**Greenhouse strawberry picking robot: product brief**

**Who and why**
- Growers with hanging strawberry beds can't find enough pickers. They want a battery machine that drives the aisles without rails, picks ripe fruit and carries it.
- Supermarkets reject bruised fruit, so the berry itself must not be squeezed.

**Volume, cost and maker**
- 20 a year. Build cost under €20,000 each; tooling under €8,000 in all.
- The maker is a small farm-machinery firm with lathes, mills, welding and assembly. Suppliers nearby offer moulding, forging, casting, extrusion, sheet work, tube bending, printing, gear cutting, rubber and circuit boards.

**Where it works**
- Concrete aisles 950 mm clear, slopes to 3%. At the row ends, a path 900 mm wide leads to the next aisle.
- Pipes cross 1.1 m above the floor on the way to the dock.
- Damp air, drips, dust and mud.
- Two people load it on a van: 100 kg at most, empty.

**Work**
- Fruit hangs 0.8 to 1.2 m above the floor, up to 600 mm either side of the aisle's middle, on stems about 2 mm thick.
- Handles 1.3 kg besides its own picking tool and camera.
- Carries the growers' slotted crate, 768 x 260 x 136 mm, with 10 kg of fruit.
- Drives at 1.5 m/s and runs 6 hours on a charge.

**Safety**
- People share the aisles. One emergency stop halts the picking tool at once and the machine within 0.8 m.
- A person held by the machine can be freed without the computer.

**Must fit**
- Growers' 48 V dock: two sprung contacts, one above the other, 47 mm apart, their middle 217 mm above the floor. Parking may be 50 mm off sideways.
- Tool mount to ISO 9409-1-50-4-M6.

# The design

## What the aisle and the fruit ask for

With 10 kg of fruit on about 80 kg of machine, each wheel carries 90 x 9.81 / 4 = 221 N. On a rigid frame one diagonal pair can take everything, so I size the corners for 440 N, plus a sideways scrub of 0.8 x 440 = 350 N.

The farthest fruit is 600 mm out and 1.2 m up. The 1.1 m pipes also mean that the arm must fold low over the deck for travel.

## Getting from one aisle to the next

Two driven wheels with castors are cheapest, but they must spin at each row end. With wheel stations at these corners the machine sweeps at least 931 mm, and the path has 900. Four steered wheels let it drive out and move off sideways, and then only its length of 787 mm counts. They also correct a sideways error in the aisle without weaving. I accept the price of four steering actuators.

## Four identical corners

A milled block plugs into an 80 x 40 box beam, and its bolts lie outside the frame, so a corner comes off with the deck on. The steering shaft runs in a 6205 and a 6004, 51.5 mm apart, which leaves the gearbox only torque. Scrub puts 350 x 311 / 51.5 = 2.1 kN on the lower bearing, whose static rating is near 7.8 kN. Turning a standing wheel takes about 350 N x 25 mm = 9 N m; the actuator gives 15.

The wheel hangs on one 6061 leg. Its weakest place is the tongue, 44 x 12 mm, where two countersunk screws leave about 600 mm³: 82 N m over that is 137 MPa, half of what 6061 yields at. Fatigue at the screw holes has still to be worked out.

A hub motor of 6 N m in each 200 mm wheel saves gearbox and chain. Four give 240 N, which slows 90 kg at 2.7 m/s². From 1.5 m/s that takes 0.56 s and 0.42 m.

I left out friction brakes. The wheels park in an X, 48° from straight, so the machine can neither roll nor spin. Turning there at 180°/s takes 0.27 s, so the contactors drop one second after a stop. But turning there takes power, and the X also holds whoever the chassis has pinned. In place of the X, each wheel must get a spring-applied brake with a hand release, and stay as it points at every halt. Only 7 mm lie between hub cover and leg, and even the arm's thinnest brake takes 12. So the brake's torque, its room in the hub and the way to its release have to be worked out, and until then the X must stay, or the machine could roll.

## A light frame with the weight low

The frame is laser-cut aluminium plate and two box beams, TIG welded. In steel the 4 mm floor plate alone would weigh 7.9 kg instead of 2.7, and the 100 kg limit would soon go. The 9.5 kg battery stands on that floor. A 12 mm head plate under the deck carries the arm.

Deck, hatch, console and side covers are 5052 sheet, all but the hatch folded. The end panels are sintered nylon: at 20 a year, moulds for two panels 444 mm wide would use up the tooling money. Foam seals and filter mats are there against drips and dust.

## An arm that reaches both sides

A bought six-axis arm would take most of the build cost. I build one from bought reducers, motors and brakes, in two joint sizes, so three joints share each set of turned pieces.

The links are 360 and 308 mm. With the tool level and pointing outward, the wrist pitch axis lies 269 mm behind the blades and 118 mm below them. The farthest fruit then needs √(331² + 505²) = 604 mm from the shoulder; the links give 668, or 75 mm more height for the stem above it.

At full stretch the shoulder holds, with estimated link masses, 9.81 x (5 x 0.18 + 2 x 0.55 + 2 x 0.73 + 2 x 0.82) = 50 N m. Its motor gives 0.78 x 120 x 0.65 = 61 N m, and the size 20 reducer may carry 64 on average.

The wrist gives 0.1 x 100 x 0.7 = 7 N m. With 2 kg at the flange it needs about 4.4. With the whole 1.3 kg out at the blades it comes close to 7, so the payload is rated at the flange.

Planetary gears would be cheaper. But 5 arc minutes of play at the shoulder moves the blades 1.4 mm, against a 2 mm stem, so all six joints have strain wave units. Every joint has a spring-applied brake.

The housings and the forearm are sand-cast A356, because their cored rooms would be slow to mill and wooden patterns are cheap. The upper arm is plain tube with a turned plug at each end.

## Holding the stem, not the berry

Soft fingers round the berry would squeeze it. A bought electric gripper closes two slim fingers on the stem instead. Each jaw moves 13 mm, which leaves 24.6 mm between the open silicone pads. The pads stand 0.2 mm ahead of the blades, so the stem is held before it is cut. The blades pass 0.2 mm apart, like shears.

## Crate, dock and controls

The crate sits across the machine on two welded shelves, between four flared stops. Brackets bolt to T-slot rails on the deck.

The brass charging strips are 148 mm long, which covers 50 mm of parking error either way. A diode keeps them dead away from the dock.

The stop cuts the gripper and the arm's brake supply at once. A separate button opens the arm's brakes straight from the battery, without the computer. With nothing else to slow it, the arm would then drop. So each joint's board has a relay that closes without power and shorts the motor's windings. The shoulder's motor gives its 0.78 N m at 6 A, so the arm at full stretch drives at most 6 x 50 / (120 x 0.78) = 3.2 A through contacts made for 5. A capacitor delays the relay by half a second after a stop, so that it closes on a motor that the brake has already stopped. Until then the release would still drop the arm, so a relay on the safety board keeps the release dead until the arm's supply has been off for a second: the stop comes first.

## Leads through turning joints

The arm's power and bus run through its hollow joints. The gripper and camera leads, 4 mm each, would fill the wrist's 8 mm tube, so they loop outside to plugs on the forearm and go through the 14 mm tubes from there. One cable leaves the base and plugs in on the deck.

## Building and servicing it

Weld the frame; fit the electrics to the floor; bolt on the four corners; then deck, battery, hatch, console and end panels. Rails and rack follow, and last the arm, built on the bench. In each joint the rotor shaft is pressed on while an anvil, through the open output, backs the reducer's input. The battery comes out through the deck once crate, console and hatch are off. That is slow, but it charges in place.

## Check against the brief

Not yet in the model below: the wheel brakes, and wheels that stay as they point at every halt. Both hold up its release.

- **Aisle, 950 mm:** met; 768 over the crate, 832 with the wheels at full lock.
- **Row-end path, 900 mm:** met; 787 long.
- **Height, 1.1 m:** met; 998 mm with the arm folded.
- **Mass, 100 kg:** about 80 kg estimated; to be weighed.
- **Fruit zone:** met on link lengths, 668 mm for 604; paths round the crate to be tested.
- **Stems of 2 mm, berries unsqueezed:** only the stem is gripped; the cut, with 50 N at each jaw, is to be tested.
- **Payload, 1.3 kg besides the tool:** met at the flange on estimated masses; out at the blades to be tested, with a stronger wrist drive if it fails.
- **Crate with 10 kg:** met; the brackets see about 2 MPa, and 6061 yields near 100 beside a weld.
- **1.5 m/s:** met; 860°/s on a 100 mm radius.
- **Stop in 0.8 m:** 0.42 m worked out on the level, 0.47 m down a 3% slope; to be tested on wet concrete.
- **Picking tool stops at once:** the circuit cuts its supply at once; how far arm and blades run on has to be worked out and tested.
- **Freeing a person:** not yet shown for the arm. From a second after the stop, the release opens its brakes, though whoever presses the release bears its weight. The relays on its boards short its motors' windings, so that it sinks slowly; its speed is to be tested. They also drag on a hand that pushes the arm off someone, so that push is to be tested too. The gripper has no hand release: its supplier must say whether the jaws push open without power, or it needs one. Someone pinned by the chassis is freed only by dragging or lifting it, and dragging takes 0.8 x 90 x 9.81 = 706 N: not met until the wheels stay as they point at every halt and their brakes open by hand; rolling it away is then to be tested.
- **3% slope:** drive met, 26 N of 240; parking on the wheel brakes, instead of in the X, to be tested.
- **6 hours:** to be tested. Electronics and brakes take about 110 W, which leaves 50 W of the 0.96 kWh pack for moving and the wheel brakes. Their need must be added up; above 50 W the pack must grow.
- **Damp, drips, dust and mud:** to be tested.
- **Dock:** met; strips 47 mm apart about 217 mm, with 24 mm left at the end when parked 50 mm off.
- **Tool mount:** met; four M6 on 50 mm, pilot 31.5 mm; the wrist's 70 mm would be 7 too wide for the standard, so the last 10 mm of the flange are turned down to 63.
- **Cost:** not costed; the €20,000 a machine and €8,000 of tooling must both be checked before release. Own arm, shared joint pieces, sintered covers and sand castings serve it.

Weak spots: there is no suspension, so a wheel can go light on a bad floor; the grip left for braking has to be worked out. If the battery drops out while driving, only the shorted windings slow the machine, until it has its wheel brakes. The tool's outside leads limit how the wrist may turn, and those limits are still to be set. The open reducer output must be confirmed with its supplier.

design.py (build123d, millimetres) builds the pieces and their assembly, and ends with product, the parts list, where each made piece names the folder of its shop programs. Its other words: bodies: what moves as one, the first standing still; joins: how the copies of a body hold; joints: a tree, each at 0 in the pose drawn; stops: copies that meet at the end of a range; couples: gears, screws, belts and cables; rolls: how it runs on the floor; cables: drawn only; order: each copy with the way it comes from, and how far; show: about six seconds of the product at work; along: threaded on before the wire is fixed; carries: the load of its use; yearly: how many are made in a year; spec: the ratings, loads, sizes and flows of such a product; drives: what moves each axis; tools: tool points with their payload. Part 1 of 5:

FILE: design.py
"""Greenhouse strawberry picking robot: a four-wheel-steer platform with a six-axis arm, a stem gripper and a crate rack."""

import math
from functools import cache
from types import SimpleNamespace

from build123d import *


# ---------------------------------------------------------------- frame and covers
WHEELBASE = 560
FRAME_END = 355  # from the middle to each end of the frame
FRAME_IN, SIDE_T = 178, 8  # half the width between the side plates, and their thickness
FRAME_OUT, FRAME_MID = FRAME_IN + SIDE_T, FRAME_IN + SIDE_T / 2
FRAME_LOW, FLOOR_Z, PLATE_T, BULKHEAD_T = 112, 142, 4, 6
DECK_Z, DECK_T = 345, 3
FRAME_TOP = DECK_Z - DECK_T
BODY_HALF, DECK_BEVEL, SKIRT_Z = 222, 21, 293
HEAD_W, HEAD_T = 100, 12  # the plates under both ends of the deck
BEAM_W, BEAM_H, BEAM_WALL, BEAM_Z, BEAM_PLAY = 80, 40, 3, 265, 0.8
TRUSS_PITCH, TRUSS_Z, TRUSS_BAR = 75, (160, 322), 16
LEAD_HOLE, CORNER_HOLE, CORNER_LEAD, LEAD_Z = 12, 20, 5, (215, 308)  # the plugs of the wheel and steering leads pass the sides, and split grommets close the holes
DECK_SCREWS = [(76, 347), (127, 314)]
DECK_CORNER_Y = 346
COVER_T, COVER_HALF = 2, 236  # side covers
COVER_KNEES, COVER_TOP = (185, 250), 316
COVER_SCREW_Y, COVER_SCREW_Z = ((-160, 0, 160), (-210, 0, 210)), (128, 304)  # the lower row lies between the tyres
BAY_END_Y, BAY_END_T, BAY_END_GAP, BAY_END_FOAM = 229, 6, 5, 6  # a wall with a foam edge closes each end of the side covers
BAY_END_FOOT, BAY_END_SCREWS = (20, 76, 4), [(12, 225), (12, 285)]  # its screws: from the wall, and above the floor
LOUVRE, LOUVRE_Z, LOUVRE_SCREW, FILTER = (284, 40, 13), 274, 134, (252, 32, 5)  # the air comes in under sloping blades and through a filter mat
LOUVRE_SLOT, LOUVRE_PITCH = (60, 6), (63, 8)
OUTLET_SLOTS = range(54, 115, 12)  # the air leaves on both sides of the fan, so no jet has a straight way in
BUTTON_HOLE, STOP_Y, START_Y, KEY_Y = 16.2, -120, -165, -200
RELEASE_Y = 130  # the arm's brake release, within reach of whoever holds the arm
BUTTON_Y = STOP_Y, START_Y, KEY_Y, RELEASE_Y
BAY, HATCH_LAP, HATCH_T, CLINCH_HOLE = (294, 464), 15, 2, 5.4  # battery, drivers and safety board lift out through the deck
HATCH_FOAM, HATCH_GAP, HATCH_SPACER = 3, 2, 8  # spacers let its screws squeeze the seal by a third
HATCH_Z, HATCH_SCREWS = DECK_Z + HATCH_GAP + HATCH_T, [(x, s * (BAY[1] + HATCH_LAP) / 2) for x in (-100, 100) for s in (-1, 1)]

PANEL_FRONT, PANEL_BOW, PANEL_WALL = 35, 1040, 3  # stands out from the frame; radius in plan
PANEL_HALF = [(62, 139), (88, 109), (187, 109), (196, 203), (BODY_HALF, 254), (BODY_HALF, DECK_Z - 18), (BODY_HALF - 18, DECK_Z - 0.5)]
PANEL_SCREWS = [(105, 268), (105, 154)]
PANEL_SUNK, PANEL_EYE = (74, 284), (211, 304)
PANEL_TONGUE, TONGUE_PLAY = (130, 104, 8), 0.4  # the front panel reaches into a notch in the deck: width at its root and its tip, and length
LIGHT_L, LIGHT_H, LIGHT_Z = 338, 19, 304
LIGHT_PLAY = (1.4, 0.6)  # of the printed lens in its printed window, along and across
SONAR_AT, SONAR_FACE, SONAR_SEAT, SONAR_M = (147, 166), 26, 7, 18
BULKHEAD_WAYS = [(-SONAR_AT[0], SONAR_AT[1]), SONAR_AT, (0, LIGHT_Z)]  # for the leads of sonars and light bar
CONTACT_W, CONTACT_H, CONTACT_T, CONTACT_BEVEL, CONTACT_Z, CONTACT_BOLT_X = 207, 77, 38, 2, 217, 62
CONTACT_RAMP = (25, 10)
STRIP_L, STRIP_W, STRIP_T, STRIP_SUNK, STRIP_PITCH, STRIP_BOLT_X = 148, 18, 5, 4, 47, 43
STRIP_NUT_H, LUG_T, LUG_REACH, LUG_L = 4.7, 0.8, 9.5, 15
# Each brass screw clamps strip, sleeve, lug and spring washer metal to metal; the sleeve is loose in the block and stands out behind it
CONTACT_SLEEVE, SLEEVE_HOLE, LUG_WASHER, STRIP_WASHER = (5.3, 10, 40), 10.5, (5.3, 11, 1.2), (5.3, 15, 1.2)
FAN, FAN_T, FAN_PITCH, FAN_Z, GUARD_T = 60, 25, 50, 205, 1
ISOLATOR, ISOLATOR_AT, ISOLATOR_HOLE, ISOLATOR_SCREW = (44, 44, 36), (-148, 222), 26, 16  # the battery's main switch, in the rear panel

RAIL_W, RAIL_H, RAIL_L, RAIL_SLOT, RAIL_LIP, RAIL_FLOOR, RAIL_ROOM = 34, 15, 480, 8.2, 3, 3, 16
RAIL_SCREW_Y, RAIL_END_L, RAIL_END_SCREW = (-228, -76, 76, 228), 40, 20
RACK_Y, RACK_T, RACK_W, RACK_X, RACK_TIP = (-179, 190), 12, 30, 186, 380
RACK_KNEE, RACK_SLOPE, WING_Z = 407, 47, 480
FOOT_T, FOOT_L, FOOT_BOLT, FOOT_SCREW = 8, 56, 18, 8
RACK_Z = DECK_Z + RAIL_H + FOOT_T
RACK_SPAN, RACK_MID = RACK_Y[1] - RACK_Y[0] - RACK_T, sum(RACK_Y) / 2
TIE, TIE_WALL, TIE_VENT, TIE_AT = 20, 2, 4.5, (205, 433)
SHELF_IN, SHELF_T, SHELF_LIP = 275, 3, 29
CRATE_L, CRATE_W, CRATE_H, CRATE_TAPER, CRATE_WALL, CRATE_Y = 768, 260, 136, 14, 2.5, -26
CRATE_BASE, CRATE_INSET, CRATE_BASE_PITCH = 12, 3, 62  # its floor stands on a ribbed foot
CRATE_FOOT = [size - 2 * (CRATE_TAPER + CRATE_INSET) for size in (CRATE_L, CRATE_W)]
CRATE_STOP, CRATE_STOP_X, CRATE_PLAY, CRATE_LEAD, CRATE_FLARE, CRATE_TAB = (22, 24, 6), 320, 4, 6, 30, 10  # flared stops lead it to its seat on the shelves
CRATE_SLOT, CRATE_SLOT_X, CRATE_SLOT_PITCH, CRATE_ROWS = (34, 10.5), 71, 20, (33, 76)
CRATE_RIBS, CRATE_BAND = (62, 185, 310), 102

SCREEN_W, SCREEN_L, SCREEN_T, SCREEN_BEZEL, SCREEN_TILT = 310, 172, 20, 13, 31.5
SCREEN = Pos(0, -318, 366) * Rot(SCREEN_TILT, 0, 0)  # the lower edge of its face
SCREEN_SCREW_Y = (50, 140)
CONSOLE_T, CONSOLE_TOP, CONSOLE_Y, CONSOLE_FOOT = 2, 456, (-158, 150), 22
CONSOLE_SCREWS = [(s * (SCREEN_W / 2 - 13), y) for s in (-1, 1) for y in (-62, 110)]
DRIVER_HOLE = 10
COMPUTER, COMPUTER_AT = (158, 110, 21), (-9, -5)
ROUTER, ROUTER_AT = (60, 90, 21), (105, -15)
UNDER_SCREW = 30  # each hangs on two screws, this far before and behind its middle
KEYBOARD, KEYBOARD_AT = (212, 95, 8), (49, -117)

# Bought boxes with mounting ears: size, places, and screws and sockets from the middle
EAR_T, SOCKET = 3, (11, 6)
BATTERY = SimpleNamespace(size=(170, 260, 150), at=[(0, -100)], screws=[(x, y) for x in (-95, 95) for y in (-105, 105)],
                          sockets={"plus": (60, -60), "minus": (-60, 40), "charge": (-60, -95), "data": (60, 100)})
DRIVER = SimpleNamespace(size=(97, 130, 31), at=[(-122, 145), (122, 145)], screws=[(x, y) for x in (-20, 20) for y in (-72, 72)],
                         sockets={"bus": (0, -52), "front": (0, -30), "rear": (0, 52)})
CONVERTER = SimpleNamespace(size=(74, 74, 32), at=[(0, 85)], screws=[(-44, 0), (44, 0)], sockets={"plus": (-8, -26), "minus": (-24, -26), "out": (-24, 26)})
CONTACTOR = SimpleNamespace(size=(44, 44, 58), at=[(140, -82), (140, 0)], screws=[(0, -30), (0, 30)], sockets={"in": (-9, -11), "out": (-9, 11), "coil": (11, 0)})
FUSE = SimpleNamespace(size=(30, 70, 28), at=[(158, -180)], screws=[(0, -43), (0, 43)],
                       sockets={"in": (7, -22), "control": (-7, -22), "drives": (7, 22), "tap": (-7, 22), "precharge": (-7, 0)})
BUSBAR = SimpleNamespace(size=(40, 110, 24), at=[(-140, -30)], screws=[(0, -63), (0, 63)], sockets={name: (18 * (k % 2) - 9, 15.5 * (k // 2 - 3)) for k, name in enumerate((
    "front left", "charge", "front right", "minus", "rear left", "clamp", "rear right", "CAN", "precharge", "converter", "left wheels", "arm", "right wheels", "plus"))})
DIODE = SimpleNamespace(size=(26, 50, 22), at=[(-158, -175)], screws=[(0, -33), (0, 33)], sockets={"in": (0, -12), "out": (0, 12)})
RELAY = SimpleNamespace(size=(23, 100, 112), at=[(-122, -168)], screws=[(0, -57), (0, 57)], sockets={"start": (0, -36), "stop": (0, 0), "board": (0, 36)})
CLAMP = SimpleNamespace(size=(30, 84, 50), at=[(124, -175)], screws=[(0, -49), (0, 49)], sockets={"bus": (0, 30), "cut-out": (0, 10)})
FLOOR_UNITS = [DRIVER, CONVERTER, CONTACTOR, FUSE, BUSBAR, DIODE, RELAY, CLAMP]
CONTROLLER = SimpleNamespace(size=(180, 120, 60), at=[(0, 10)], screws=[(x, y) for x in (-98, 98) for y in (-45, 45)],
                             sockets={name: (28 * k - 21, 45) for k, name in enumerate(("24 V", "arm", "computer"))})
DECK_WAY, DECK_WAY_Y, CONSOLE_WAY, CONSOLE_WAY_Y = (90, 30), 110, 30, 85  # cable ways
SIGNAL_LEAD, CONSOLE_LEAD_PCD, HATCH_LEADS = 4, 16, {name: 14 * k - 21 for k, name in enumerate(("24 V", "console", "arm", "camera"))}  # their split grommets grip four leads each
PCB_T = 1.6
SAFETY_BOARD, SAFETY_AT, SAFETY_POST = (130, 76), (0, 182), 10
SAFETY_HOLES = [(x, y) for x in (-60, 0, 60) for y in (-33, 33)]
SAFETY_PLUGS = {**{name: (x, -30) for name, x in (("supply", -51), ("key", -41), ("release", -30), ("to relay", -15), ("coil 1", 12), ("coil 2", 27), ("precharge", 46))},
                **{name: (x, 30) for name, x in (("console", -47), ("controller", -34), ("arm", -16), ("CAN", 11), ("fan", 21), ("front", 33), ("rear", 48))}, "from relay": (-46, 16)}

# ---------------------------------------------------------------- corner modules: the steering axis is z, outboard is +x
STEER_X, STEER_RANGE = 315, 95
BLOCK_D, BLOCK_LOW, BLOCK_TOP, BLOCK_REACH, SPIGOT_L = 88, 244, 286, 60, 56
BEAM_L = 2 * (STEER_X - BLOCK_REACH)
# The spigot is bolted against the beam's top and one side wall; its play and bevels take up the tolerance and the corners of the extrusion
SPIGOT_W, SPIGOT_H, SPIGOT_BEVEL = BEAM_W - 2 * BEAM_WALL - 1.4, BEAM_H - 2 * BEAM_WALL - 1, 1.5
SPIGOT_SIDES = (BEAM_W / 2 - BEAM_WALL - SPIGOT_W, BEAM_W / 2 - BEAM_WALL)
SPIGOT_TOP, SPIGOT_RELIEF = BEAM_Z + BEAM_H / 2 - BEAM_WALL, 13
BEAM_BOLT, BEAM_SIDE_BOLTS = (86, 12), (80, 102)  # from the steering axis; they lie outside the frame, so a corner comes off with the deck on
SLIT, SLIT_X, SLIT_FLOOR = (18, 2), 52, 39.5
STEER_BEARING, STEER_BEARING_Z, STEER_SEAL = (25, 52, 15), 252, (35, 47, 7)  # 6205: carries the weight
COLUMN_BEARING, COLUMN_BEARING_Z, STEER_WASHER = (20, 42, 12), 305, (20.2, 26, 1)  # 6004: takes the leg's tilt with it, 51.5 higher
WAVE, WAVE_ROOM = (35, 41.6, 0.5), 1.8  # a wave washer preloads the pair
WAVE_BITE = 0.1  # wave washers are drawn this far into both faces that they press on
COLUMN_LOW, COLUMN_SEAT, COLUMN_SHOULDER = STEER_BEARING_Z + STEER_BEARING[2], COLUMN_BEARING_Z - WAVE_ROOM, (34, 5)
STEER_NUT_Z = COLUMN_BEARING_Z + COLUMN_BEARING[2] + STEER_WASHER[2]
COLUMN_PCD, COLUMN_D, COLUMN_FOOT, COLUMN_HEAD, COLUMN_BORE = 74, 62, 7, 19, 44
POD_D, POD_Z, POD_H, POD_CAP, POD_SCREW_SUNK = 86, 352, 50, 8, 8
POD_SCREW_ANGLES, CAP_SCREW_Y = (30, 150, 210, 330), 22
POD_WINDOW, POD_WINDOW_Z, POD_WINDOW_ANGLES = (17, 22), 22, (22.5, 67.5, 112.5)
HOOD_REACH, HOOD_W, HOOD_LOW, POD_SOCKET = 58, 46, 332, (-48, 0, 14)
DISC_D, DISC_LOW, DISC_TOP, DISC_FLAT = 70, 219, 242, 20
STOP_PIN_R, STOP_PIN_L, STOP_GROOVE = 29, 16, (7, 4)  # the stop pin stands on the leg and runs in a groove under the block
KEY, KEY_L, STEER_KEY_L, KEY_CHAMFER, KEY_SUNK, KEYED_D = 5, 12, 16, 0.3, 3, 16  # DIN 6885 A
STEER_TOP, STEER_KEY_Z, KEY_PROUD = POD_Z - 1, POD_Z - 12.5, KEY - KEY_SUNK + 0.3
LEG_W, LEG_IN, LEG_T, LEG_LOW, LEG_BEND, TONGUE_T, TONGUE_END = 44, 62, 16, 78, 160, 12, 28
TONGUE_SLOT, LEAD_WAY, WHEEL_LEAD, RELIEF_T, RELIEF_SEAT = LEG_W + 0.1, 14, 4.5, 5, 6
LEG_SCREWS = [(x, y) for x in (-8, 16) for y in (-12, 12)]
AXLE_COVER_H, AXLE_COVER_T, AXLE_COVER_ROOM, AXLE_COVER_SCREW = 66, 32, 29, (15, 37)  # its screws: aside and above the axle
TYRE_D, TYRE_W, TREADS, TYRE_STRETCH, WHEEL_OFFSET = 200, 50, 26, 5, 15
RIM_D, RIM_HALF, RIM_FLANGE, HUB_PCD, MAGNET_D, MAGNET_HALF = 136, 19, 142, 127, 118, 12
HUB_BEARING, HUB_BEARING_Z = (15, 32, 9), -27  # 6002
COVER_BEARING, COVER_BEARING_Z = (20, 42, 12), 25  # 6004
HUB_WAVE, HUB_WAVE_ROOM = (20.2, 26, 0.4), 0.8  # both inner rings slide on the axle; this washer, 1.4 high when free, takes up the stack
AXLE_SHOULDER, HUB_COVER_SEAT = COVER_BEARING_Z - HUB_WAVE_ROOM, COVER_BEARING_Z + COVER_BEARING[2]
TIGHT, SNUG = 0.012, 0.01  # pressed rings sit in N7 and on k5; all ball bearings are sealed, with C3 play
DUST_GAP = 0.5  # a lip of the cover runs this close to axle and inner ring, and keeps mud from the sliding fit
DUST_LIP, HUB_COVER_TOP = COVER_BEARING[0] + 2 * DUST_GAP, HUB_COVER_SEAT + 3
SLIDING = 0.02  # sliding rings sit in G7 and on g6
STATOR_BORE, AXLE_BORE, OUTLET_D, OUTLET_Z, OUTLET_ANGLE, OUTLET_SLEEVE = 17, 7, 5.5, 28, 50, 18  # the lead enters the axle aslant, sleeved past the bore's edge
LEG_FACE = LEG_IN - WHEEL_OFFSET  # along the axle from the middle of the tyre
AXLE_END, AXLE_KEY_Z = LEG_FACE + LEG_T + 11, LEG_FACE + LEG_T / 2 - 0.5

STEER_M, AXLE_M, FINE_PITCH, STEER_THREAD_END = 20, 14, 1.5, STEER_NUT_Z + 12.5
STEER_RELIEF, AXLE_RELIEF = (17.5, STEER_NUT_Z - 2, STEER_NUT_Z + 1), (11.5, LEG_FACE + LEG_T - 1, LEG_FACE + LEG_T + 2)  # diameter, from, to

# Half sections of turned pieces: (diameter, z) or (diameter, z, chamfer)
STEERING_SHAFT = [(0, DISC_LOW), (DISC_D, DISC_LOW, 1), (DISC_D, DISC_TOP, 0.5), (STEER_SEAL[0], DISC_TOP), (STEER_SEAL[0], STEER_BEARING_Z, 1), (STEER_BEARING[0] + SNUG, STEER_BEARING_Z),
                  (STEER_BEARING[0] + SNUG, COLUMN_LOW), (STEER_BEARING[0] - 0.5, COLUMN_LOW + 1), (STEER_BEARING[0] - 0.5, COLUMN_BEARING_Z, 0.3), (COLUMN_BEARING[0], COLUMN_BEARING_Z),
                  (COLUMN_BEARING[0], STEER_RELIEF[1]), STEER_RELIEF[:2], STEER_RELIEF[::2], (STEER_M, STEER_RELIEF[2]), (STEER_M, STEER_THREAD_END, 1.2),
                  (KEYED_D - 0.02, STEER_THREAD_END), (KEYED_D - 0.02, STEER_TOP, 0.8), (0, STEER_TOP)]
COLUMN = [(COLUMN_BORE, COLUMN_LOW, 0.5), (STEER_BEARING[1] - 0.02, COLUMN_LOW, 0.5), (STEER_BEARING[1] - 0.02, BLOCK_TOP), (POD_D, BLOCK_TOP, 0.5), (POD_D, BLOCK_TOP + COLUMN_FOOT),
          (COLUMN_D, BLOCK_TOP + COLUMN_FOOT), (COLUMN_D, POD_Z - COLUMN_HEAD), (POD_D, POD_Z - COLUMN_HEAD), (POD_D, POD_Z, 0.5), (COLUMN_BORE, POD_Z, 0.5),
          (COLUMN_BORE, STEER_NUT_Z + 1), (COLUMN_BEARING[1] + 0.02, STEER_NUT_Z - 1), (COLUMN_BEARING[1] + 0.02, COLUMN_SEAT), (COLUMN_SHOULDER[0], COLUMN_SEAT),
          (COLUMN_SHOULDER[0], COLUMN_SEAT - COLUMN_SHOULDER[1]), (COLUMN_BORE, COLUMN_SEAT - COLUMN_SHOULDER[1])]
HUB_SHELL = [(0, -33), (52, -33), (104, -RIM_HALF - 4), (RIM_FLANGE, -RIM_HALF - 4, 1), (RIM_FLANGE, -RIM_HALF), (RIM_D, -RIM_HALF), (RIM_D, RIM_HALF, 0.5), (MAGNET_D + 0.05, RIM_HALF, 0.5),
             (MAGNET_D + 0.05, -MAGNET_HALF), (114, -MAGNET_HALF), (114, -18), (HUB_BEARING[1] - TIGHT, -18, 0.5), (HUB_BEARING[1] - TIGHT, HUB_BEARING_Z), (26, HUB_BEARING_Z), (26, -29), (0, -29)]
HUB_COVER = [(DUST_LIP, HUB_COVER_TOP, 0.3), (DUST_LIP, HUB_COVER_SEAT + DUST_GAP), (36, HUB_COVER_SEAT + DUST_GAP), (36, HUB_COVER_SEAT),
             (COVER_BEARING[1] - TIGHT, HUB_COVER_SEAT), (COVER_BEARING[1] - TIGHT, COVER_BEARING_Z, 0.5), (70, COVER_BEARING_Z), (110, RIM_HALF), (110, RIM_HALF - 3), (MAGNET_D, RIM_HALF - 3, 0.5),
             (MAGNET_D, RIM_HALF), (RIM_FLANGE, RIM_HALF), (RIM_FLANGE, RIM_HALF + 5, 1), (112, RIM_HALF + 5), (100, 31), (56, HUB_COVER_TOP)]
AXLE = [(0, HUB_BEARING_Z), (HUB_BEARING[0] - SLIDING, HUB_BEARING_Z, 0.5), (HUB_BEARING[0] - SLIDING, -18), (STATOR_BORE - 0.02, -18, 0.3), (STATOR_BORE - 0.02, MAGNET_HALF), (26, MAGNET_HALF, 0.3), (26, AXLE_SHOULDER, 0.3),
        (COVER_BEARING[0] - SLIDING, AXLE_SHOULDER), (COVER_BEARING[0] - SLIDING, LEG_FACE, 0.3), (KEYED_D - 0.02, LEG_FACE), (KEYED_D - 0.02, AXLE_RELIEF[1], 0.3), AXLE_RELIEF[:2],
        AXLE_RELIEF[::2], (AXLE_M, AXLE_RELIEF[2]), (AXLE_M, AXLE_END, 1.2), (AXLE_BORE, AXLE_END), (AXLE_BORE, OUTLET_Z - 4), (0, OUTLET_Z - 6)]

# ---------------------------------------------------------------- arm
# Two sizes of joint. z is the joint's axis, z = 0 the seat on its housing, and the output looks to +z
LARGE = SimpleNamespace(
    d=96, sleeve=75, foot=3, rim=14, seat_l=15, flange=90, flange_t=6, pcd=82.5, n=8, m=4,  # housing, motor sleeve and the reducer's flange
    ratio=120, body=70, body_z=-19, out_z=21, out_d=58, out_pcd=48, out_n=12, out_m=4, face=15, floor=7, way=30, oring=65, cord=2,  # reducer, and the face of the driven link
    hollow=18, stub=26, socket=37, tube=16, collar=28,  # input shaft, cable tube and its collar
    stator=60, stack=16, coils=25, gap=43, rotor=33, motor_z=-38, bearing=(25, 37, 7), wall_z=-52, rear_z=-62, wave=(32.6, 36.6, 0.4), preload=35,  # motor, its 6805 bearing and wave washer
    brake=72, brake_l=15, hub=23, ring_seat=21, tie_pcd=65, tie_m=3, board=74, ring=34, reader=13.5,  # brake, board and encoders
    cut=24, window=20, cap_m=3, cap_y=36, dome=17,  # the cap's opening and screws
    pin=(3, 8), notch=12,  # dowels, and the notch that lets the leads through the seat
    core=1.6, mated=17.6, lane=41, plugs={"tube": (60, 27), "neck": (300, 27), "motor": (153, 27.5), "brake": (212, 30), "wrist": (0, 21.7)})  # leads; the plugs' height, angle and radius
SMALL = SimpleNamespace(
    d=70, sleeve=51, foot=2, rim=8, seat_l=13, flange=62, flange_t=4, pcd=56.5, n=6, m=2.5,
    ratio=100, body=46, body_z=-11, out_z=14, out_d=34, out_pcd=24, out_n=6, out_m=3, face=9, floor=6, way=14, oring=42, cord=1.5,
    hollow=11, stub=14, socket=20, tube=10, collar=16,
    stator=40, stack=8, coils=16, gap=27, rotor=17, motor_z=-26, bearing=(15, 24, 5), wall_z=-36, rear_z=-43, wave=(20.4, 23.6, 0.25), preload=15,
    brake=49, brake_l=12, hub=14, ring_seat=13, tie_pcd=43, tie_m=2.5, board=50, ring=29, reader=11.2,
    cut=16, window=23, cap_m=2.5, cap_y=26.5, dome=19,
    pin=(2, 6), notch=10,
    core=1.2, mated=8, lane=29, plugs={"tube": (57, 18.5), "neck": (303, 18.5), "motor": (160, 18.5), "brake": (200, 18.5)})
SPACER_L, HUB_FLAT, PILOT, CAST_WALL, SHELL_WALL, LINER_WALL, LEAD_D = 8, 0.5, 1.5, 4, 2.5, 1, 4.5
MOTOR_WAVE_ROOM = 1  # the reducer locates the rotor; the rear bearing's outer ring slides in its seat against a wave washer
READER_H, READER_GAP = 0.9, 0.4  # each ring slides on its shaft: with the board screwed down, it is pushed onto a feeler foil over its reader and locked there
RING_T, RING_L, RING_GAP, SET_SCREW = 1.5, 6, READER_H + READER_GAP, (2, 4)  # one encoder ring on each side of the board
TUBE_LIP, BUSH_WALL, BUSH_L = 1, 1, 3  # the cable tube stops on a lip in its collar and runs in a bush in the board
COLLAR_SEAT, COLLAR_SUNK = 7, 0.2  # the collar's back and its face, below the face of the reducer's output
WINDING_RELAY = (6, 10, 5.7)  # stands on the board, in the gap that the spacers leave before the brake
CAP_GAP, SEAL_W, SEAL_T, REBATE = 0.4, 1.5, 1, 0.7  # foam strip in the edge of each cap
PIN_PLAY = 0.1  # a dowel in a flange is pressed into one piece and has this room in the other; the screws carry the torque
for j in (LARGE, SMALL):
    j.pin_hole = j.pin[0] + PIN_PLAY
    j.wave_z = j.wall_z - j.bearing[2] - MOTOR_WAVE_ROOM
    j.brake_z = j.rear_z - j.brake_l
    j.board_z = j.brake_z - SPACER_L
    j.ring_z = j.board_z - PCB_T - RING_GAP  # the face of the output's ring
    j.tube_z, j.rotor_end = j.ring_z - RING_L - 0.5, j.board_z + RING_GAP + 1
    j.turn_z = j.board_z - PCB_T - j.mated - 3.2 * j.core  # where the leads turn, clear of their plugs
    j.rotor_z = j.motor_z + j.stack / 2 + 2  # the front of the magnets
    j.recess = j.oring + 1.7 * j.cord  # squeezes the O-ring by 15%
    j.lead_z = j.wall_z + 3.5

# Housings: the neck leaves toward -x, "at" behind the seat, and meets the joint before it at "neck" from the axis. The cap takes all behind "rear", as far as "chin", and bares the board
ARM_TEE = SimpleNamespace(j=LARGE, at=50, neck=58, rear=100, chin=-80, cap_z=(-36, -84), bent=False)
WRIST_ELBOW = SimpleNamespace(j=SMALL, at=53, neck=51, rear=62, chin=-26, cap_z=(-50,), bent=True)
WRIST_TEE = SimpleNamespace(j=SMALL, at=48, neck=51, rear=85, chin=-80, cap_z=(-56,), bent=False)

ARM_Y, SHOULDER_Z, UPPER_ARM, FOREARM = 315, 577, 360, 308
UPPER_ANGLE, FORE_ANGLE = 35, 176.5  # above level, from +x
BASE_FLANGE, BASE_FLANGE_T, BASE_PCD, BASE_BOLT_ANGLES, BASE_PIN = 134, 12, 116, (30, 150, 225, 315), (20, 8)  # its dowels' length, and how far they stand above the deck
BASE_D, BASE_BORE, BASE_HEAD = 2 * (FRAME_END - ARM_Y), 62, 12  # barrel and flange end flush with the deck
BASE_WAY, ARM_SOCKET, ARM_SOCKET_PITCH, ARM_SOCKET_M, ARM_PLUG_L = 32, (42, 3, 25), 32, 28, 55  # all the arm's leads end in one plug
ARM_SOCKET_X, ARM_CABLE = 100, 12  # its socket stands on the open deck beside the base
GLAND = SimpleNamespace(m=20, thread=7, flats=24, hexagon=6, high=24, seat=30, x=37, z=95)  # M20 x 1.5, EN 62444; its seat from the base's axis, and above the deck
BASE_H = SHOULDER_Z - ARM_TEE.at - LARGE.out_z - DECK_Z
TUBE_D, TUBE_WALL, PLUG_RIM, PLUG_L = 94, 3, 3, 22
TUBE_BORE, PLUG_BORE, TUBE_SCREW_Z, TUBE_SUNK = 88.6, 76, 11, 0.25  # each end is bored for its plug, which a dowel clocks and four screws hold
PLUG_RELIEF = 0.3  # the plug's rim stands clear of the housing, which seats only under its screws
TUBE_L = UPPER_ARM - 2 * (ARM_TEE.neck + LARGE.out_z - LARGE.face + PLUG_RIM)
FORE_R, FORE_CROWN, FORE_EDGE, FORE_DRAFT = (43, 37), 40, 26, 1.5  # its radius at the elbow and at the wrist
FORE_OUT_Z, FORE_SEAT_Z = 39, 60  # the elbow's output and the wrist's seat, above its rim
FORE_SCREWS = [(x, s * y) for x, y in ((-4, 36), (96, 34), (232, 31.5), (FOREARM + 22, 22)) for s in (-1, 1)]
FORE_COVER_H, FORE_COVER_EDGE, FLUTE_R, FLUTE_DEPTH, FLUTE_ANGLES = 28, 24, 5, 1.1, (0, 22, 44)
FORE_COVER_HOLE, FORE_COVER_BORE = 3.8, 6.4  # its screws and their heads have room for the long print's shrinkage
TIE_X = (178, 222, 244)  # cable ties round the forearm
LEAD_SOCKETS, LEAD_M, LEAD_PLUG = ((80, 25), (115, 0)), 12, (26, 18.5)  # the tool's leads plug in on its back: place and angle; M12 x 1; the plug's reach and height

FLANGE_L, ISO_D, ISO_STEP, ISO_PCD, ISO_PILOT, PIN_HOLE = 29, 63, 10, 50, 31.5, 6 + PIN_PLAY  # ISO 9409-1-50-4-M6
ADAPTER_D, ADAPTER_T, ADAPTER_PILOT, MAST_W, CAMERA_X = 66, 8, 3, 30, 65
CAMERA, CAMERA_SCREW_Y = (25, 90, 25), 22.5
GRIPPER, GRIPPER_EAR, GRIPPER_SCREWS = (28, 55, 92), (80, 5), [(x, y) for x in (-8, 8) for y in (-36, 36)]
GUIDE, JAW, JAW_STROKE, PINION_D, GLAND_Z = (26, 64, 16), (20, 16, 10), 13, 6, 22
FINGER_L, FINGER_T, FINGER_FOOT, FINGER_SCREW = 75, 6, 5, (6.8, 2)
JAW_SLOT = 2  # each finger's tongue sits in it, which holds the gap between the blades
NOSE_Z, NOSE_ANGLE, NOSE_R, NOSE_BACK = 64, 30, 2, 0.2  # a ramp leads the stem from the tip onto the pad
# The pads lead the blades, so the stem is held before it is cut; cutting takes 29 N of each jaw's 50 and holding 34
PAD_T, PAD_PROUD, BLADE_PROUD, SHIM_T = 5, 0.7, 0.5, 1.2
BLADE, BLADE_WEDGE, BLADE_SCREW = (24, 11.5, 1), 17, (6, 8)
FINGER_IN, EDGE_Y = -JAW[1] / 2 + PAD_T - PAD_PROUD, -JAW[1] / 2 - BLADE_PROUD
BLADE_Z, NOSE_Y, NOSE_SLOPE = NOSE_Z - BLADE[0] / 2, NOSE_BACK - JAW[1] / 2, math.tan(math.radians(NOSE_ANGLE))

# ---------------------------------------------------------------- standard parts
PITCH = {2: 0.4, 2.5: 0.45, 3: 0.5, 4: 0.7, 5: 0.8, 6: 1, 8: 1.25}
CLEAR = {2: 2.4, 2.5: 2.9, 3: 3.4, 4: 4.5, 5: 5.5, 6: 6.6, 8: 9}
CAP_HEAD = {2: 3.8, 2.5: 4.5, 3: 5.5, 4: 7, 5: 8.5, 6: 10, 8: 13}
BUTTON_HEAD = {3: 5.7, 4: 7.6, 5: 9.5, 6: 10.5}
SUNK_HEAD = 2.24  # times the thread, ISO 10642
CAP, BUTTON, SUNK = "ISO4762", "ISO7380", "ISO10642"
# Screws and the nuts of axles and steering go in with medium-strength thread locker; their threads are plain
SCREWS = {
    "Column screw": (CAP, 4, 16), "Pod screw": (CAP, 4, 50), "Pod cap screw": (SUNK, 3, 12), "Leg screw": (SUNK, 6, 20), "Hub screw": (SUNK, 4, 12),
    "Axle cover screw": (CAP, 4, 35), "Beam bolt": (BUTTON, 6, 16), "Beam side bolt": (BUTTON, 6, 16),
    "Deck screw": (BUTTON, 4, 10), "Hatch screw": (BUTTON, 4, 10), "Side cover screw": (BUTTON, 4, 8), "Louvre screw": (BUTTON, 4, 20), "Bay end screw": (BUTTON, 4, 12),
    "Rail screw": (CAP, 4, 16), "Foot screw": (SUNK, 5, 20), "Rack bolt": (CAP, 5, 16),
    "Panel screw": (SUNK, 5, 35), "Panel top screw": (CAP, 5, 25), "Block screw": (SUNK, 6, 45), "Strip screw": (SUNK, 5, 50), "Contact screw": (SUNK, 5, 55), "Fan screw": (CAP, 4, 30),
    "Main switch screw": (CAP, 4, 12), "Arm socket screw": (CAP, 3, 12), "Plug screw": (SUNK, 4, 10),
    "Floor screw": (CAP, 4, 8), "Battery screw": (CAP, 4, 8), "Controller screw": (CAP, 4, 8), "Console screw": (CAP, 4, 12), "Screen screw": (BUTTON, 3, 8), "Computer screw": (BUTTON, 3, 8), "Safety board screw": (CAP, 3, 16),
    "Base bolt": (CAP, 8, 25), "Large flange screw": (CAP, 4, 16), "Large output screw": (CAP, 4, 14), "Large tie screw": (CAP, 3, 35), "Tube screw": (CAP, 4, 16),
    "Small flange screw": (CAP, 2.5, 12), "Small output screw": (CAP, 3, 12), "Small tie screw": (CAP, 2.5, 30),
    "Arm cap screw": (CAP, 3, 8), "Wrist cap screw": (CAP, 2.5, 8), "Forearm cover screw": (CAP, 3, 16),
    "Adapter screw": (SUNK, 6, 16), "Gripper screw": (CAP, 3, 12), "Camera screw": (CAP, 3, 12), "Finger screw": (CAP, 3, 10), "Blade screw": (CAP, 2, 6)}

UP, DOWN = (Align.CENTER, Align.CENTER, Align.MIN), (Align.CENTER, Align.CENTER, Align.MAX)
SIDES, FLIP, TURN, DIAGONAL = (-1, 1), Rot(180, 0, 0), Rot(0, 0, 180), Rot(0, 45, 0)


# ---------------------------------------------------------------- sketches and features that many pieces share
def facing(at, z_dir, x_dir=None):
    return Plane(at, x_dir=x_dir, z_dir=z_dir).location


def on_circle(pcd, angles, z=0):
    return [Pos(pcd / 2 * math.cos(math.radians(a)), pcd / 2 * math.sin(math.radians(a)), z) for a in angles]


def evenly(count, start=0):
    return [start + 360 * k / count for k in range(count)]


def mirrored(points):
    return [(s * x, *rest) for x, *rest in points for s in SIDES]


def corners_of(profile):
    """The (radius, z) corners of a half section, with its chamfers."""
    plain, out = [Vector(p[0] / 2, p[1]) for p in profile], []
    for k, (p, here) in enumerate(zip(profile, plain)):
        ends = (plain[k - 1], plain[(k + 1) % len(plain)])
        out += [here + (end - here).normalized() * p[2] for end in ends] if len(p) > 2 else [here]
    return [(p.X, p.Y) for p in out]


def outline(points, plane=Plane.XY, radius=0):
    with BuildSketch(plane) as sketch:
        with BuildLine():
            Polyline(points, close=True)
        make_face()
        if radius:
            fillet(sketch.vertices(), radius)
    return sketch.sketch


def half_section(profile):
    return outline(corners_of(profile), Plane.XZ)


def ring_section(bore, d, z0, z1):
    return half_section([(bore, z0), (d, z0), (d, z1), (bore, z1)])


def alongside(points, t):
    """The line that runs t to the right of the one through the points."""
    line = [Vector(p) for p in points]
    ways = [(b - a).normalized() for a, b in zip(line, line[1:])]
    right = [Vector(w.Y, -w.X) for w in ways]
    return [p + (a + b) * (t / (1 + a.dot(b))) for p, a, b in zip(line, right[:1] + right, right + right[-1:])]


def folded(points, t, plane):
    """The section of a bent sheet whose outer face runs clockwise through the points; every bend has an inside radius of t."""
    outer, inner = [Vector(p) for p in points], alongside(points, t)
    ways = [(b - a).normalized() for a, b in zip(outer, outer[1:])]
    with BuildSketch(plane) as sketch:
        with BuildLine():
            Polyline(outer + inner[::-1], close=True)
        make_face()
        for k in range(1, len(outer) - 1):
            tight, wide = (inner[k], outer[k]) if ways[k - 1].cross(ways[k]).Z < 0 else (outer[k], inner[k])
            fillet(sketch.vertices().sort_by_distance(tight)[0], t)
            fillet(sketch.vertices().sort_by_distance(wide)[0], 2 * t)
    return sketch.sketch


def drilled(d, depth):
    Cylinder(d / 2, depth, align=DOWN, mode=Mode.SUBTRACT)


def tapped(m, depth):
    """A blind thread, drilled two pitches deeper."""
    drilled(m, depth)
    drilled(m - PITCH[m], depth + 2 * PITCH[m])


def countersunk(m, depth):
    drilled(CLEAR[m], depth)
    Cone(CLEAR[m] / 2, SUNK_HEAD * m / 2, (SUNK_HEAD * m - CLEAR[m]) / 2, align=DOWN, mode=Mode.SUBTRACT)


def keyseat(d, z, length=KEY_L):
    with BuildSketch(Plane.YZ.offset(d / 2 - KEY_SUNK)) as seat:
        with Locations((0, z)):
            SlotOverall(length, KEY, rotation=90)
    return seat.sketch


def keyed_bore(d, plane=Plane.XY):
    with BuildSketch(plane) as bore:
        Circle(d / 2)
        Rectangle(d / 2 + KEY_PROUD, KEY, align=(Align.MIN, Align.CENTER))
    return bore.sketch


def across_chamber(shape):
    """The long printed covers lie on the diagonal of the printer's chamber."""
    with BuildPart() as nested:
        add(shape, rotation=tuple(DIAGONAL.orientation))
    return nested.part


def threads(m, depth, mouths, pitch=None, male=False):
    return [{"male": male, "d": m, "pitch": pitch or PITCH[m], "from": list(at.position), "to": list((at * Pos(0, 0, -depth)).position)} for at in mouths]


@cache
def make_screw(name):
    kind, m, length = SCREWS[name]
    head = {CAP: lambda: [(m, 0), (CAP_HEAD[m], 0), (CAP_HEAD[m], m, m / 10), (0, m)],
            BUTTON: lambda: [(m, 0), (BUTTON_HEAD[m], 0), (BUTTON_HEAD[m], 0.1 * m), (1.5 * m, 0.36 * m), (0.85 * m, 0.55 * m), (0, 0.55 * m)],
            SUNK: lambda: [(m, -(SUNK_HEAD - 1) * m / 2), (SUNK_HEAD * m, 0), (0, 0)]}[kind]()
    with BuildPart() as screw:
        revolve(half_section([(0, -length), (m, -length, m / 10), *head]), Axis.Z)
        with BuildSketch(Plane.XY.offset(head[-1][1])):
            RegularPolygon((0.4 if kind == CAP else 0.31) * m, 6, major_radius=False)
        extrude(amount=-0.4 * m, mode=Mode.SUBTRACT)
    return screw.part


@cache
def make_nut(m, flats, high):
    with BuildPart() as nut:
        with BuildSketch():
            RegularPolygon(flats / 2, 6, major_radius=False)
        extrude(amount=high)
        revolve(half_section([(m, 0), (1.2 * flats, 0, 0.1 * flats), (1.2 * flats, high, 0.1 * flats), (m, high)]), Axis.Z, mode=Mode.INTERSECT)
    return nut.part


@cache
def make_sleeve(bore, d, high):
    """Spacers, and other plain rings."""
    with BuildPart() as sleeve:
        revolve(ring_section(bore, d, 0, high), Axis.Z)
    return sleeve.part


@cache
def make_bearing_ring(size, outer):
    bore, d, wide = size
    split = bore + 0.32 * (d - bore)
    with BuildPart() as ring:
        revolve(half_section([(split + 0.6, 0), (d, 0, 0.3), (d, wide, 0.3), (split + 0.6, wide)] if outer else [(bore, 0, 0.3), (split, 0), (split, wide), (bore, wide, 0.3)]), Axis.Z)
    return ring.part


@cache
def make_key(length=KEY_L):
    with BuildPart() as key:
        with BuildSketch():
            SlotOverall(length, KEY)
        extrude(amount=KEY)
        chamfer(key.faces().sort_by(Axis.Z)[0].edges() + key.faces().sort_by(Axis.Z)[-1].edges(), KEY_CHAMFER)
    return key.part


@cache
def make_dowel(d, length):
    with BuildPart() as pin:
        revolve(half_section([(0, 0), (d, 0, d / 10), (d, length, d / 10), (0, length)]), Axis.Z)
    return pin.part


@cache
def make_set_screw():
    m, length = SET_SCREW
    with BuildPart() as screw:
        revolve(half_section([(0, -length), (m, -length, m / 8), (m, 0), (0, 0)]), Axis.Z)
        with BuildSketch():
            RegularPolygon(0.225 * m, 6, major_radius=False)
        extrude(amount=-0.75 * m, mode=Mode.SUBTRACT)
    return screw.part


def make_wave_washer(size, room):
    bore, d, t = size
    rise, angles = (room - t) / 2 + WAVE_BITE, [math.radians(a) for a in evenly(36)]
    rims = [Edge.make_spline([(r * math.cos(a), r * math.sin(a), rise + rise * math.cos(3 * a)) for a in angles], periodic=True) for r in (bore / 2, d / 2)]
    with BuildPart() as washer:
        extrude(Face.make_surface_from_curves(*rims), amount=t, dir=(0, 0, 1))
    return washer.part


# ---------------------------------------------------------------- welded frame
EDGE_SCREW_Y = [*RAIL_SCREW_Y, *(s * y for s in SIDES for y in (RAIL_L / 2 + RAIL_END_SCREW, DECK_CORNER_Y))]
BASE_BOLTS, BASE_PINS = on_circle(BASE_PCD, BASE_BOLT_ANGLES), on_circle(BASE_PCD, evenly(2))
ARM_SOCKET_HOLES = [Pos(x * ARM_SOCKET_PITCH / 2, y * ARM_SOCKET_PITCH / 2) for x in SIDES for y in SIDES]
ISOLATOR_HOLES = [Pos(s * ISOLATOR_SCREW, s * ISOLATOR_SCREW) for s in SIDES]


def unit_screws(*units):
    return [(x + dx, y + dy) for unit in units for x, y in unit.at for dx, dy in unit.screws]


@cache
def make_side_plate():
    """Drawn flat: x runs along the robot and y is the height above the floor."""
    low, high = TRUSS_Z
    with BuildPart() as plate:
        with BuildSketch() as sketch:
            with Locations((0, FRAME_LOW)):
                Rectangle(2 * FRAME_END, FRAME_TOP - FRAME_LOW, align=(Align.CENTER, Align.MIN))
            fillet(sketch.vertices().group_by(Axis.Y)[0], 12)
            with Locations([(s * WHEELBASE / 2, BEAM_Z - BEAM_PLAY / 2) for s in SIDES]):  # the frame hangs on the top of each beam
                Rectangle(BEAM_W + BEAM_PLAY, BEAM_H + BEAM_PLAY, mode=Mode.SUBTRACT)
            with Locations([(s * WHEELBASE / 2, z) for s in SIDES for z in LEAD_Z]):
                Circle(CORNER_HOLE / 2, mode=Mode.SUBTRACT)
        extrude(amount=SIDE_T)
        for k in range(-2, 3):
            base, tip = (low, high) if k % 2 else (high, low)
            x, half = k * TRUSS_PITCH, TRUSS_PITCH - TRUSS_BAR / 2
            extrude(outline([(x - half, base), (x + half, base), (x, tip)], radius=6), SIDE_T, both=True, mode=Mode.SUBTRACT)
        with Locations([facing((y, FRAME_TOP, SIDE_T / 2), (0, 1, 0)) for y in EDGE_SCREW_Y]):
            tapped(4, 12)
        with Locations([(y, COVER_SCREW_Z[0], SIDE_T) for y in COVER_SCREW_Y[0]] + mirrored([(BAY_END_Y - y, z, SIDE_T) for y, z in BAY_END_SCREWS])):
            drilled(4, SIDE_T)
    return plate.part


@cache
def make_floor_plate():
    with BuildPart() as plate:
        Box(2 * FRAME_IN, 2 * FRAME_END, PLATE_T, align=DOWN)
        with Locations(unit_screws(BATTERY, *FLOOR_UNITS)):
            drilled(4, PLATE_T)
        with Locations([(SAFETY_AT[0] + x, SAFETY_AT[1] + y) for x, y in SAFETY_HOLES]):
            drilled(3, PLATE_T)
        with GridLocations(2 * FRAME_IN - 60, 2 * FRAME_END - 60, 2, 2):  # drains
            drilled(8, PLATE_T)
    return plate.part


@cache
def make_cross_beam():
    with BuildPart() as beam:
        Box(BEAM_L, BEAM_W, BEAM_H)
        Box(BEAM_L, BEAM_W - 2 * BEAM_WALL, BEAM_H - 2 * BEAM_WALL, mode=Mode.SUBTRACT)
        with Locations(mirrored([(STEER_X - BEAM_BOLT[0], s * BEAM_BOLT[1], BEAM_H / 2) for s in SIDES])):
            drilled(CLEAR[6], BEAM_WALL)
        with Locations([facing((x, y, 0), (0, y, 0)) for x, y in [(s * (STEER_X - x), s * BEAM_W / 2) for s in SIDES for x in BEAM_SIDE_BOLTS]]):
            drilled(CLEAR[6], BEAM_WALL)
    return beam.part


@cache
def make_head_plate():
    """Stiffens each end of the deck; the rear one carries the arm. Its outer edge is at y = 0."""
    with BuildPart() as plate:
        Box(2 * FRAME_IN, HEAD_W, HEAD_T, align=(Align.CENTER, Align.MAX, Align.MAX))
        with Locations([(x, y - FRAME_END) for x, y in mirrored(DECK_SCREWS)]):
            drilled(4, HEAD_T)
        with Locations((0, ARM_Y - FRAME_END)):
            with Locations(BASE_BOLTS):
                drilled(8, HEAD_T)
            with Locations(BASE_PINS):
                drilled(6, HEAD_T)
        with Locations((ARM_SOCKET_X, ARM_Y - FRAME_END)):
            drilled(BASE_WAY, HEAD_T)
            with Locations(ARM_SOCKET_HOLES):
                drilled(3, HEAD_T)
    return plate.part


def grille(depth):
    """Keeps fingers out of the fan."""
    for x in range(-22, 23, 11):
        with Locations((x, 0)):
            Box(6, 2 * round(math.sqrt((FAN / 2 - 1) ** 2 - x * x)), depth, align=DOWN, mode=Mode.SUBTRACT)

def bulkhead(front):
    """Drawn flat, seen from outside: y is the height above the floor."""
    with BuildPart() as plate:
        with Locations((0, FLOOR_Z)):
            Box(2 * FRAME_IN, FRAME_TOP - HEAD_T - FLOOR_Z, BULKHEAD_T, align=(Align.CENTER, Align.MIN, Align.MAX))
        with Locations(mirrored([*PANEL_SCREWS, PANEL_SUNK])):
            drilled(5, BULKHEAD_T)
        with Locations(BULKHEAD_WAYS):
            drilled(LEAD_HOLE, BULKHEAD_T)
        with Locations((0, CONTACT_Z if front else FAN_Z)):
            if front:
                with GridLocations(2 * CONTACT_BOLT_X, 0, 2, 1):
                    drilled(6, BULKHEAD_T)
                with GridLocations(2 * STRIP_BOLT_X, STRIP_PITCH, 2, 2):  # room round the live nuts
                    drilled(26, BULKHEAD_T)
            else:
                grille(BULKHEAD_T)
                with GridLocations(FAN_PITCH, FAN_PITCH, 2, 2):
                    drilled(4, BULKHEAD_T)
        if not front:
            with Locations(ISOLATOR_AT):
                drilled(ISOLATOR_HOLE, BULKHEAD_T)
                with Locations(ISOLATOR_HOLES):
                    drilled(CLEAR[4], BULKHEAD_T)
    return plate.part


def make_front_bulkhead():
    return bulkhead(True)


def make_rear_bulkhead():
    return bulkhead(False)


def make_grommet(hole, wall, lead=0, ways=((0, 0),)):
    """With no lead it is a blanking plug."""
    with BuildPart() as grommet:
        revolve(half_section([(0, -2), (hole + 4, -2), (hole + 4, 0), (hole, 0), (hole, wall), (hole + 1.5, wall), (hole - 1, wall + 2), (0, wall + 2)]), Axis.Z)
        if lead:
            with Locations(*ways):
                Hole(lead / 2)
    return grommet.part


def make_hatch_grommet():
    with BuildPart() as grommet:
        for wider, z, high in ((4, -1.5, 1.5), (0, 0, HATCH_T), (1.2, HATCH_T, 1.5)):
            with BuildSketch(Plane.XY.offset(z)):
                SlotOverall(DECK_WAY[0] + wider, DECK_WAY[1] + wider)
            extrude(amount=high)
        with Locations([(x, 0) for x in HATCH_LEADS.values()]):
            Hole(SIGNAL_LEAD / 2)
    return grommet.part


# ---------------------------------------------------------------- deck, side covers and console
DECK_EDGE = [(BODY_HALF - DECK_BEVEL, 0), (BODY_HALF, -DECK_BEVEL), (BODY_HALF, SKIRT_Z - DECK_Z)]
COVER_FACE = [(BODY_HALF + COVER_T, COVER_TOP), (BODY_HALF + COVER_T, COVER_KNEES[1]), (FRAME_OUT + COVER_T, COVER_KNEES[0]), (FRAME_OUT + COVER_T, FRAME_LOW)]
LOUVRE_AT, LOUVRE_HOLES = facing((BODY_HALF + COVER_T, 0, LOUVRE_Z), (1, 0, 0), (0, 1, 0)), [Pos(s * LOUVRE_SCREW, 0) for s in SIDES]


def on_bevel(y):
    return facing((DECK_BEVEL / 2 - BODY_HALF, y, DECK_Z - DECK_BEVEL / 2), (-1, 0, 1), (0, 1, 0))


def bay():  # with ears for the console's screws
    with BuildSketch() as opening:
        RectangleRounded(*BAY, 8)
        with Locations(CONSOLE_SCREWS):
            Circle(10, mode=Mode.SUBTRACT)
    return opening.sketch


def panel_tongue(plane, grow, way):
    root, tip, length = PANEL_TONGUE
    half = [(root / 2 + grow, 0), (tip / 2 + grow, way * (length + grow))]
    return outline(half + [(-x, y) for x, y in half[::-1]], plane)


def make_deck():
    with BuildPart() as deck:
        extrude(folded([(-x, z) for x, z in DECK_EDGE[::-1]] + DECK_EDGE, DECK_T, Plane.XZ), FRAME_END, both=True)
        with Locations(mirrored([(FRAME_MID, y) for y in EDGE_SCREW_Y] + [(x, s * y) for x, y in DECK_SCREWS for s in SIDES])):
            drilled(CLEAR[4], DECK_T)
        with Locations((0, ARM_Y)):
            with Locations(BASE_BOLTS):
                drilled(CLEAR[8], DECK_T)
            with Locations(BASE_PINS):
                drilled(CLEAR[6], DECK_T)
        with Locations((ARM_SOCKET_X, ARM_Y)):
            drilled(BASE_WAY, DECK_T)
            with Locations(ARM_SOCKET_HOLES):
                drilled(CLEAR[3], DECK_T)
        extrude(bay(), -DECK_T, mode=Mode.SUBTRACT)
        extrude(panel_tongue(Plane((0, -FRAME_END, 0)), 0, 1), DECK_T, dir=(0, 0, -1), mode=Mode.SUBTRACT)
        with Locations(CONSOLE_SCREWS + HATCH_SCREWS):
            drilled(CLINCH_HOLE, DECK_T)
        with Locations([Pos(0, 0, -DECK_Z) * on_bevel(y) for y in BUTTON_Y]):
            drilled(BUTTON_HOLE, DECK_T + 1)
        with Locations([facing((s * BODY_HALF, y, COVER_SCREW_Z[1] - DECK_Z), (s, 0, 0)) for s in SIDES for y in COVER_SCREW_Y[1]]):
            drilled(CLINCH_HOLE, DECK_T)
    return deck.part


def make_hatch():  # closes the bay and carries the arm's controller
    with BuildPart() as hatch:
        with BuildSketch():
            RectangleRounded(BAY[0] + 2 * HATCH_LAP, BAY[1] + 2 * HATCH_LAP, 8)
            with Locations((0, DECK_WAY_Y)):
                SlotOverall(*DECK_WAY, mode=Mode.SUBTRACT)
        extrude(amount=-HATCH_T)
        with Locations(CONSOLE_SCREWS + HATCH_SCREWS):
            drilled(CLEAR[4] + 0.5, HATCH_T)
        with Locations(unit_screws(CONTROLLER)):
            drilled(CLINCH_HOLE, HATCH_T)
    return hatch.part


def make_hatch_seal():
    with BuildPart() as seal:
        with BuildSketch():
            RectangleRounded(BAY[0] + 2 * HATCH_LAP, BAY[1] + 2 * HATCH_LAP, 8)
            add(bay(), mode=Mode.SUBTRACT)
            with Locations(CONSOLE_SCREWS + HATCH_SCREWS):
                Circle(HATCH_SPACER / 2, mode=Mode.SUBTRACT)
        extrude(amount=HATCH_FOAM)
    return seal.part


@cache
def make_side_cover():
    low, high = FRAME_OUT + COVER_T, BODY_HALF + COVER_T
    with BuildPart() as cover:
        extrude(folded(COVER_FACE, COVER_T, Plane.XZ), COVER_HALF, both=True)
        with Locations([facing((x, y, z), (1, 0, 0)) for x, z, row in zip((low, high), COVER_SCREW_Z, COVER_SCREW_Y) for y in row]):
            drilled(CLEAR[4] + 0.5, COVER_T)
        with BuildSketch(Plane.YZ.offset(high)):  # air inlets
            with Locations((0, LOUVRE_Z)):
                with GridLocations(14, 0, 18, 1):
                    SlotOverall(24, 5, rotation=90)
        extrude(amount=-COVER_T, mode=Mode.SUBTRACT)
        with Locations([LOUVRE_AT * at for at in LOUVRE_HOLES]):
            drilled(CLINCH_HOLE, COVER_T)
    return cover.part


@cache
def make_louvre():
    """z = 0 lies on the side cover, and y is up"""
    (long, high, deep), (wide, gap), mat = LOUVRE, LOUVRE_SLOT, FILTER[2]
    with BuildPart() as louvre:
        with BuildSketch():
            RectangleRounded(long, high, 4)
        extrude(amount=deep)
        fillet(louvre.faces().sort_by(Axis.Z)[-1].edges(), 1.5)
        Box(*FILTER, align=UP, mode=Mode.SUBTRACT)
        with BuildSketch(Plane.XY.offset(mat)):
            with Locations((0, (deep - mat) / 2)):
                with GridLocations(*LOUVRE_PITCH, 4, 3):
                    Rectangle(wide, gap)
        extrude(amount=math.sqrt(2) * (deep - mat + 1), dir=(0, -1, 1), mode=Mode.SUBTRACT)
        with Locations([Pos(0, 0, deep) * at for at in LOUVRE_HOLES]):
            drilled(CLEAR[4] + 0.5, deep)
    return louvre.part


def make_filter_mat():
    with BuildPart() as mat:
        Box(*FILTER, align=UP)
    return mat.part


def behind_cover(inset):
    """The section of the room between side plate, deck and side cover, less a margin along the last two."""
    roof = [p + (0, DECK_Z) for p in alongside([(FRAME_IN, 0), *DECK_EDGE], DECK_T)]
    edge = alongside([*roof, (BODY_HALF, SKIRT_Z), *alongside(COVER_FACE, COVER_T)[1:3]], inset)
    with BuildSketch() as section:
        add(outline([*edge, (FRAME_IN, edge[-1].Y)][::-1]))
        split(bisect_by=Plane.YZ.offset(FRAME_OUT))
    return section.sketch


@cache
def make_bay_end():
    """Drawn flat: x from the middle of the robot, y the height above the floor. It unscrews to free the beam's side bolts"""
    wide, long, t = BAY_END_FOOT
    with BuildPart() as wall:
        with BuildSketch() as section:
            add(behind_cover(BAY_END_GAP))
            fillet(section.vertices().sort_by(Axis.Y)[0], 0.5)
        extrude(amount=BAY_END_T / 2, both=True)
        with Locations((FRAME_OUT, sum(z for _, z in BAY_END_SCREWS) / 2)):
            Box(t, long, wide, align=(Align.MIN, Align.CENTER, Align.MIN))
        with Locations([facing((FRAME_OUT + t, z, y), (1, 0, 0)) for y, z in BAY_END_SCREWS]):
            drilled(CLEAR[4], t)
    return wall.part


def make_mirrored_bay_end():
    with BuildPart() as wall:
        add(make_bay_end())
        mirror(about=Plane.XY, mode=Mode.REPLACE)
    return wall.part


def make_bay_end_seal():
    with BuildPart() as seal:
        extrude(behind_cover(BAY_END_GAP - BAY_END_FOAM), BAY_END_T / 2, both=True)
        extrude(behind_cover(BAY_END_GAP), BAY_END_T / 2, both=True, mode=Mode.SUBTRACT)
    return seal.part
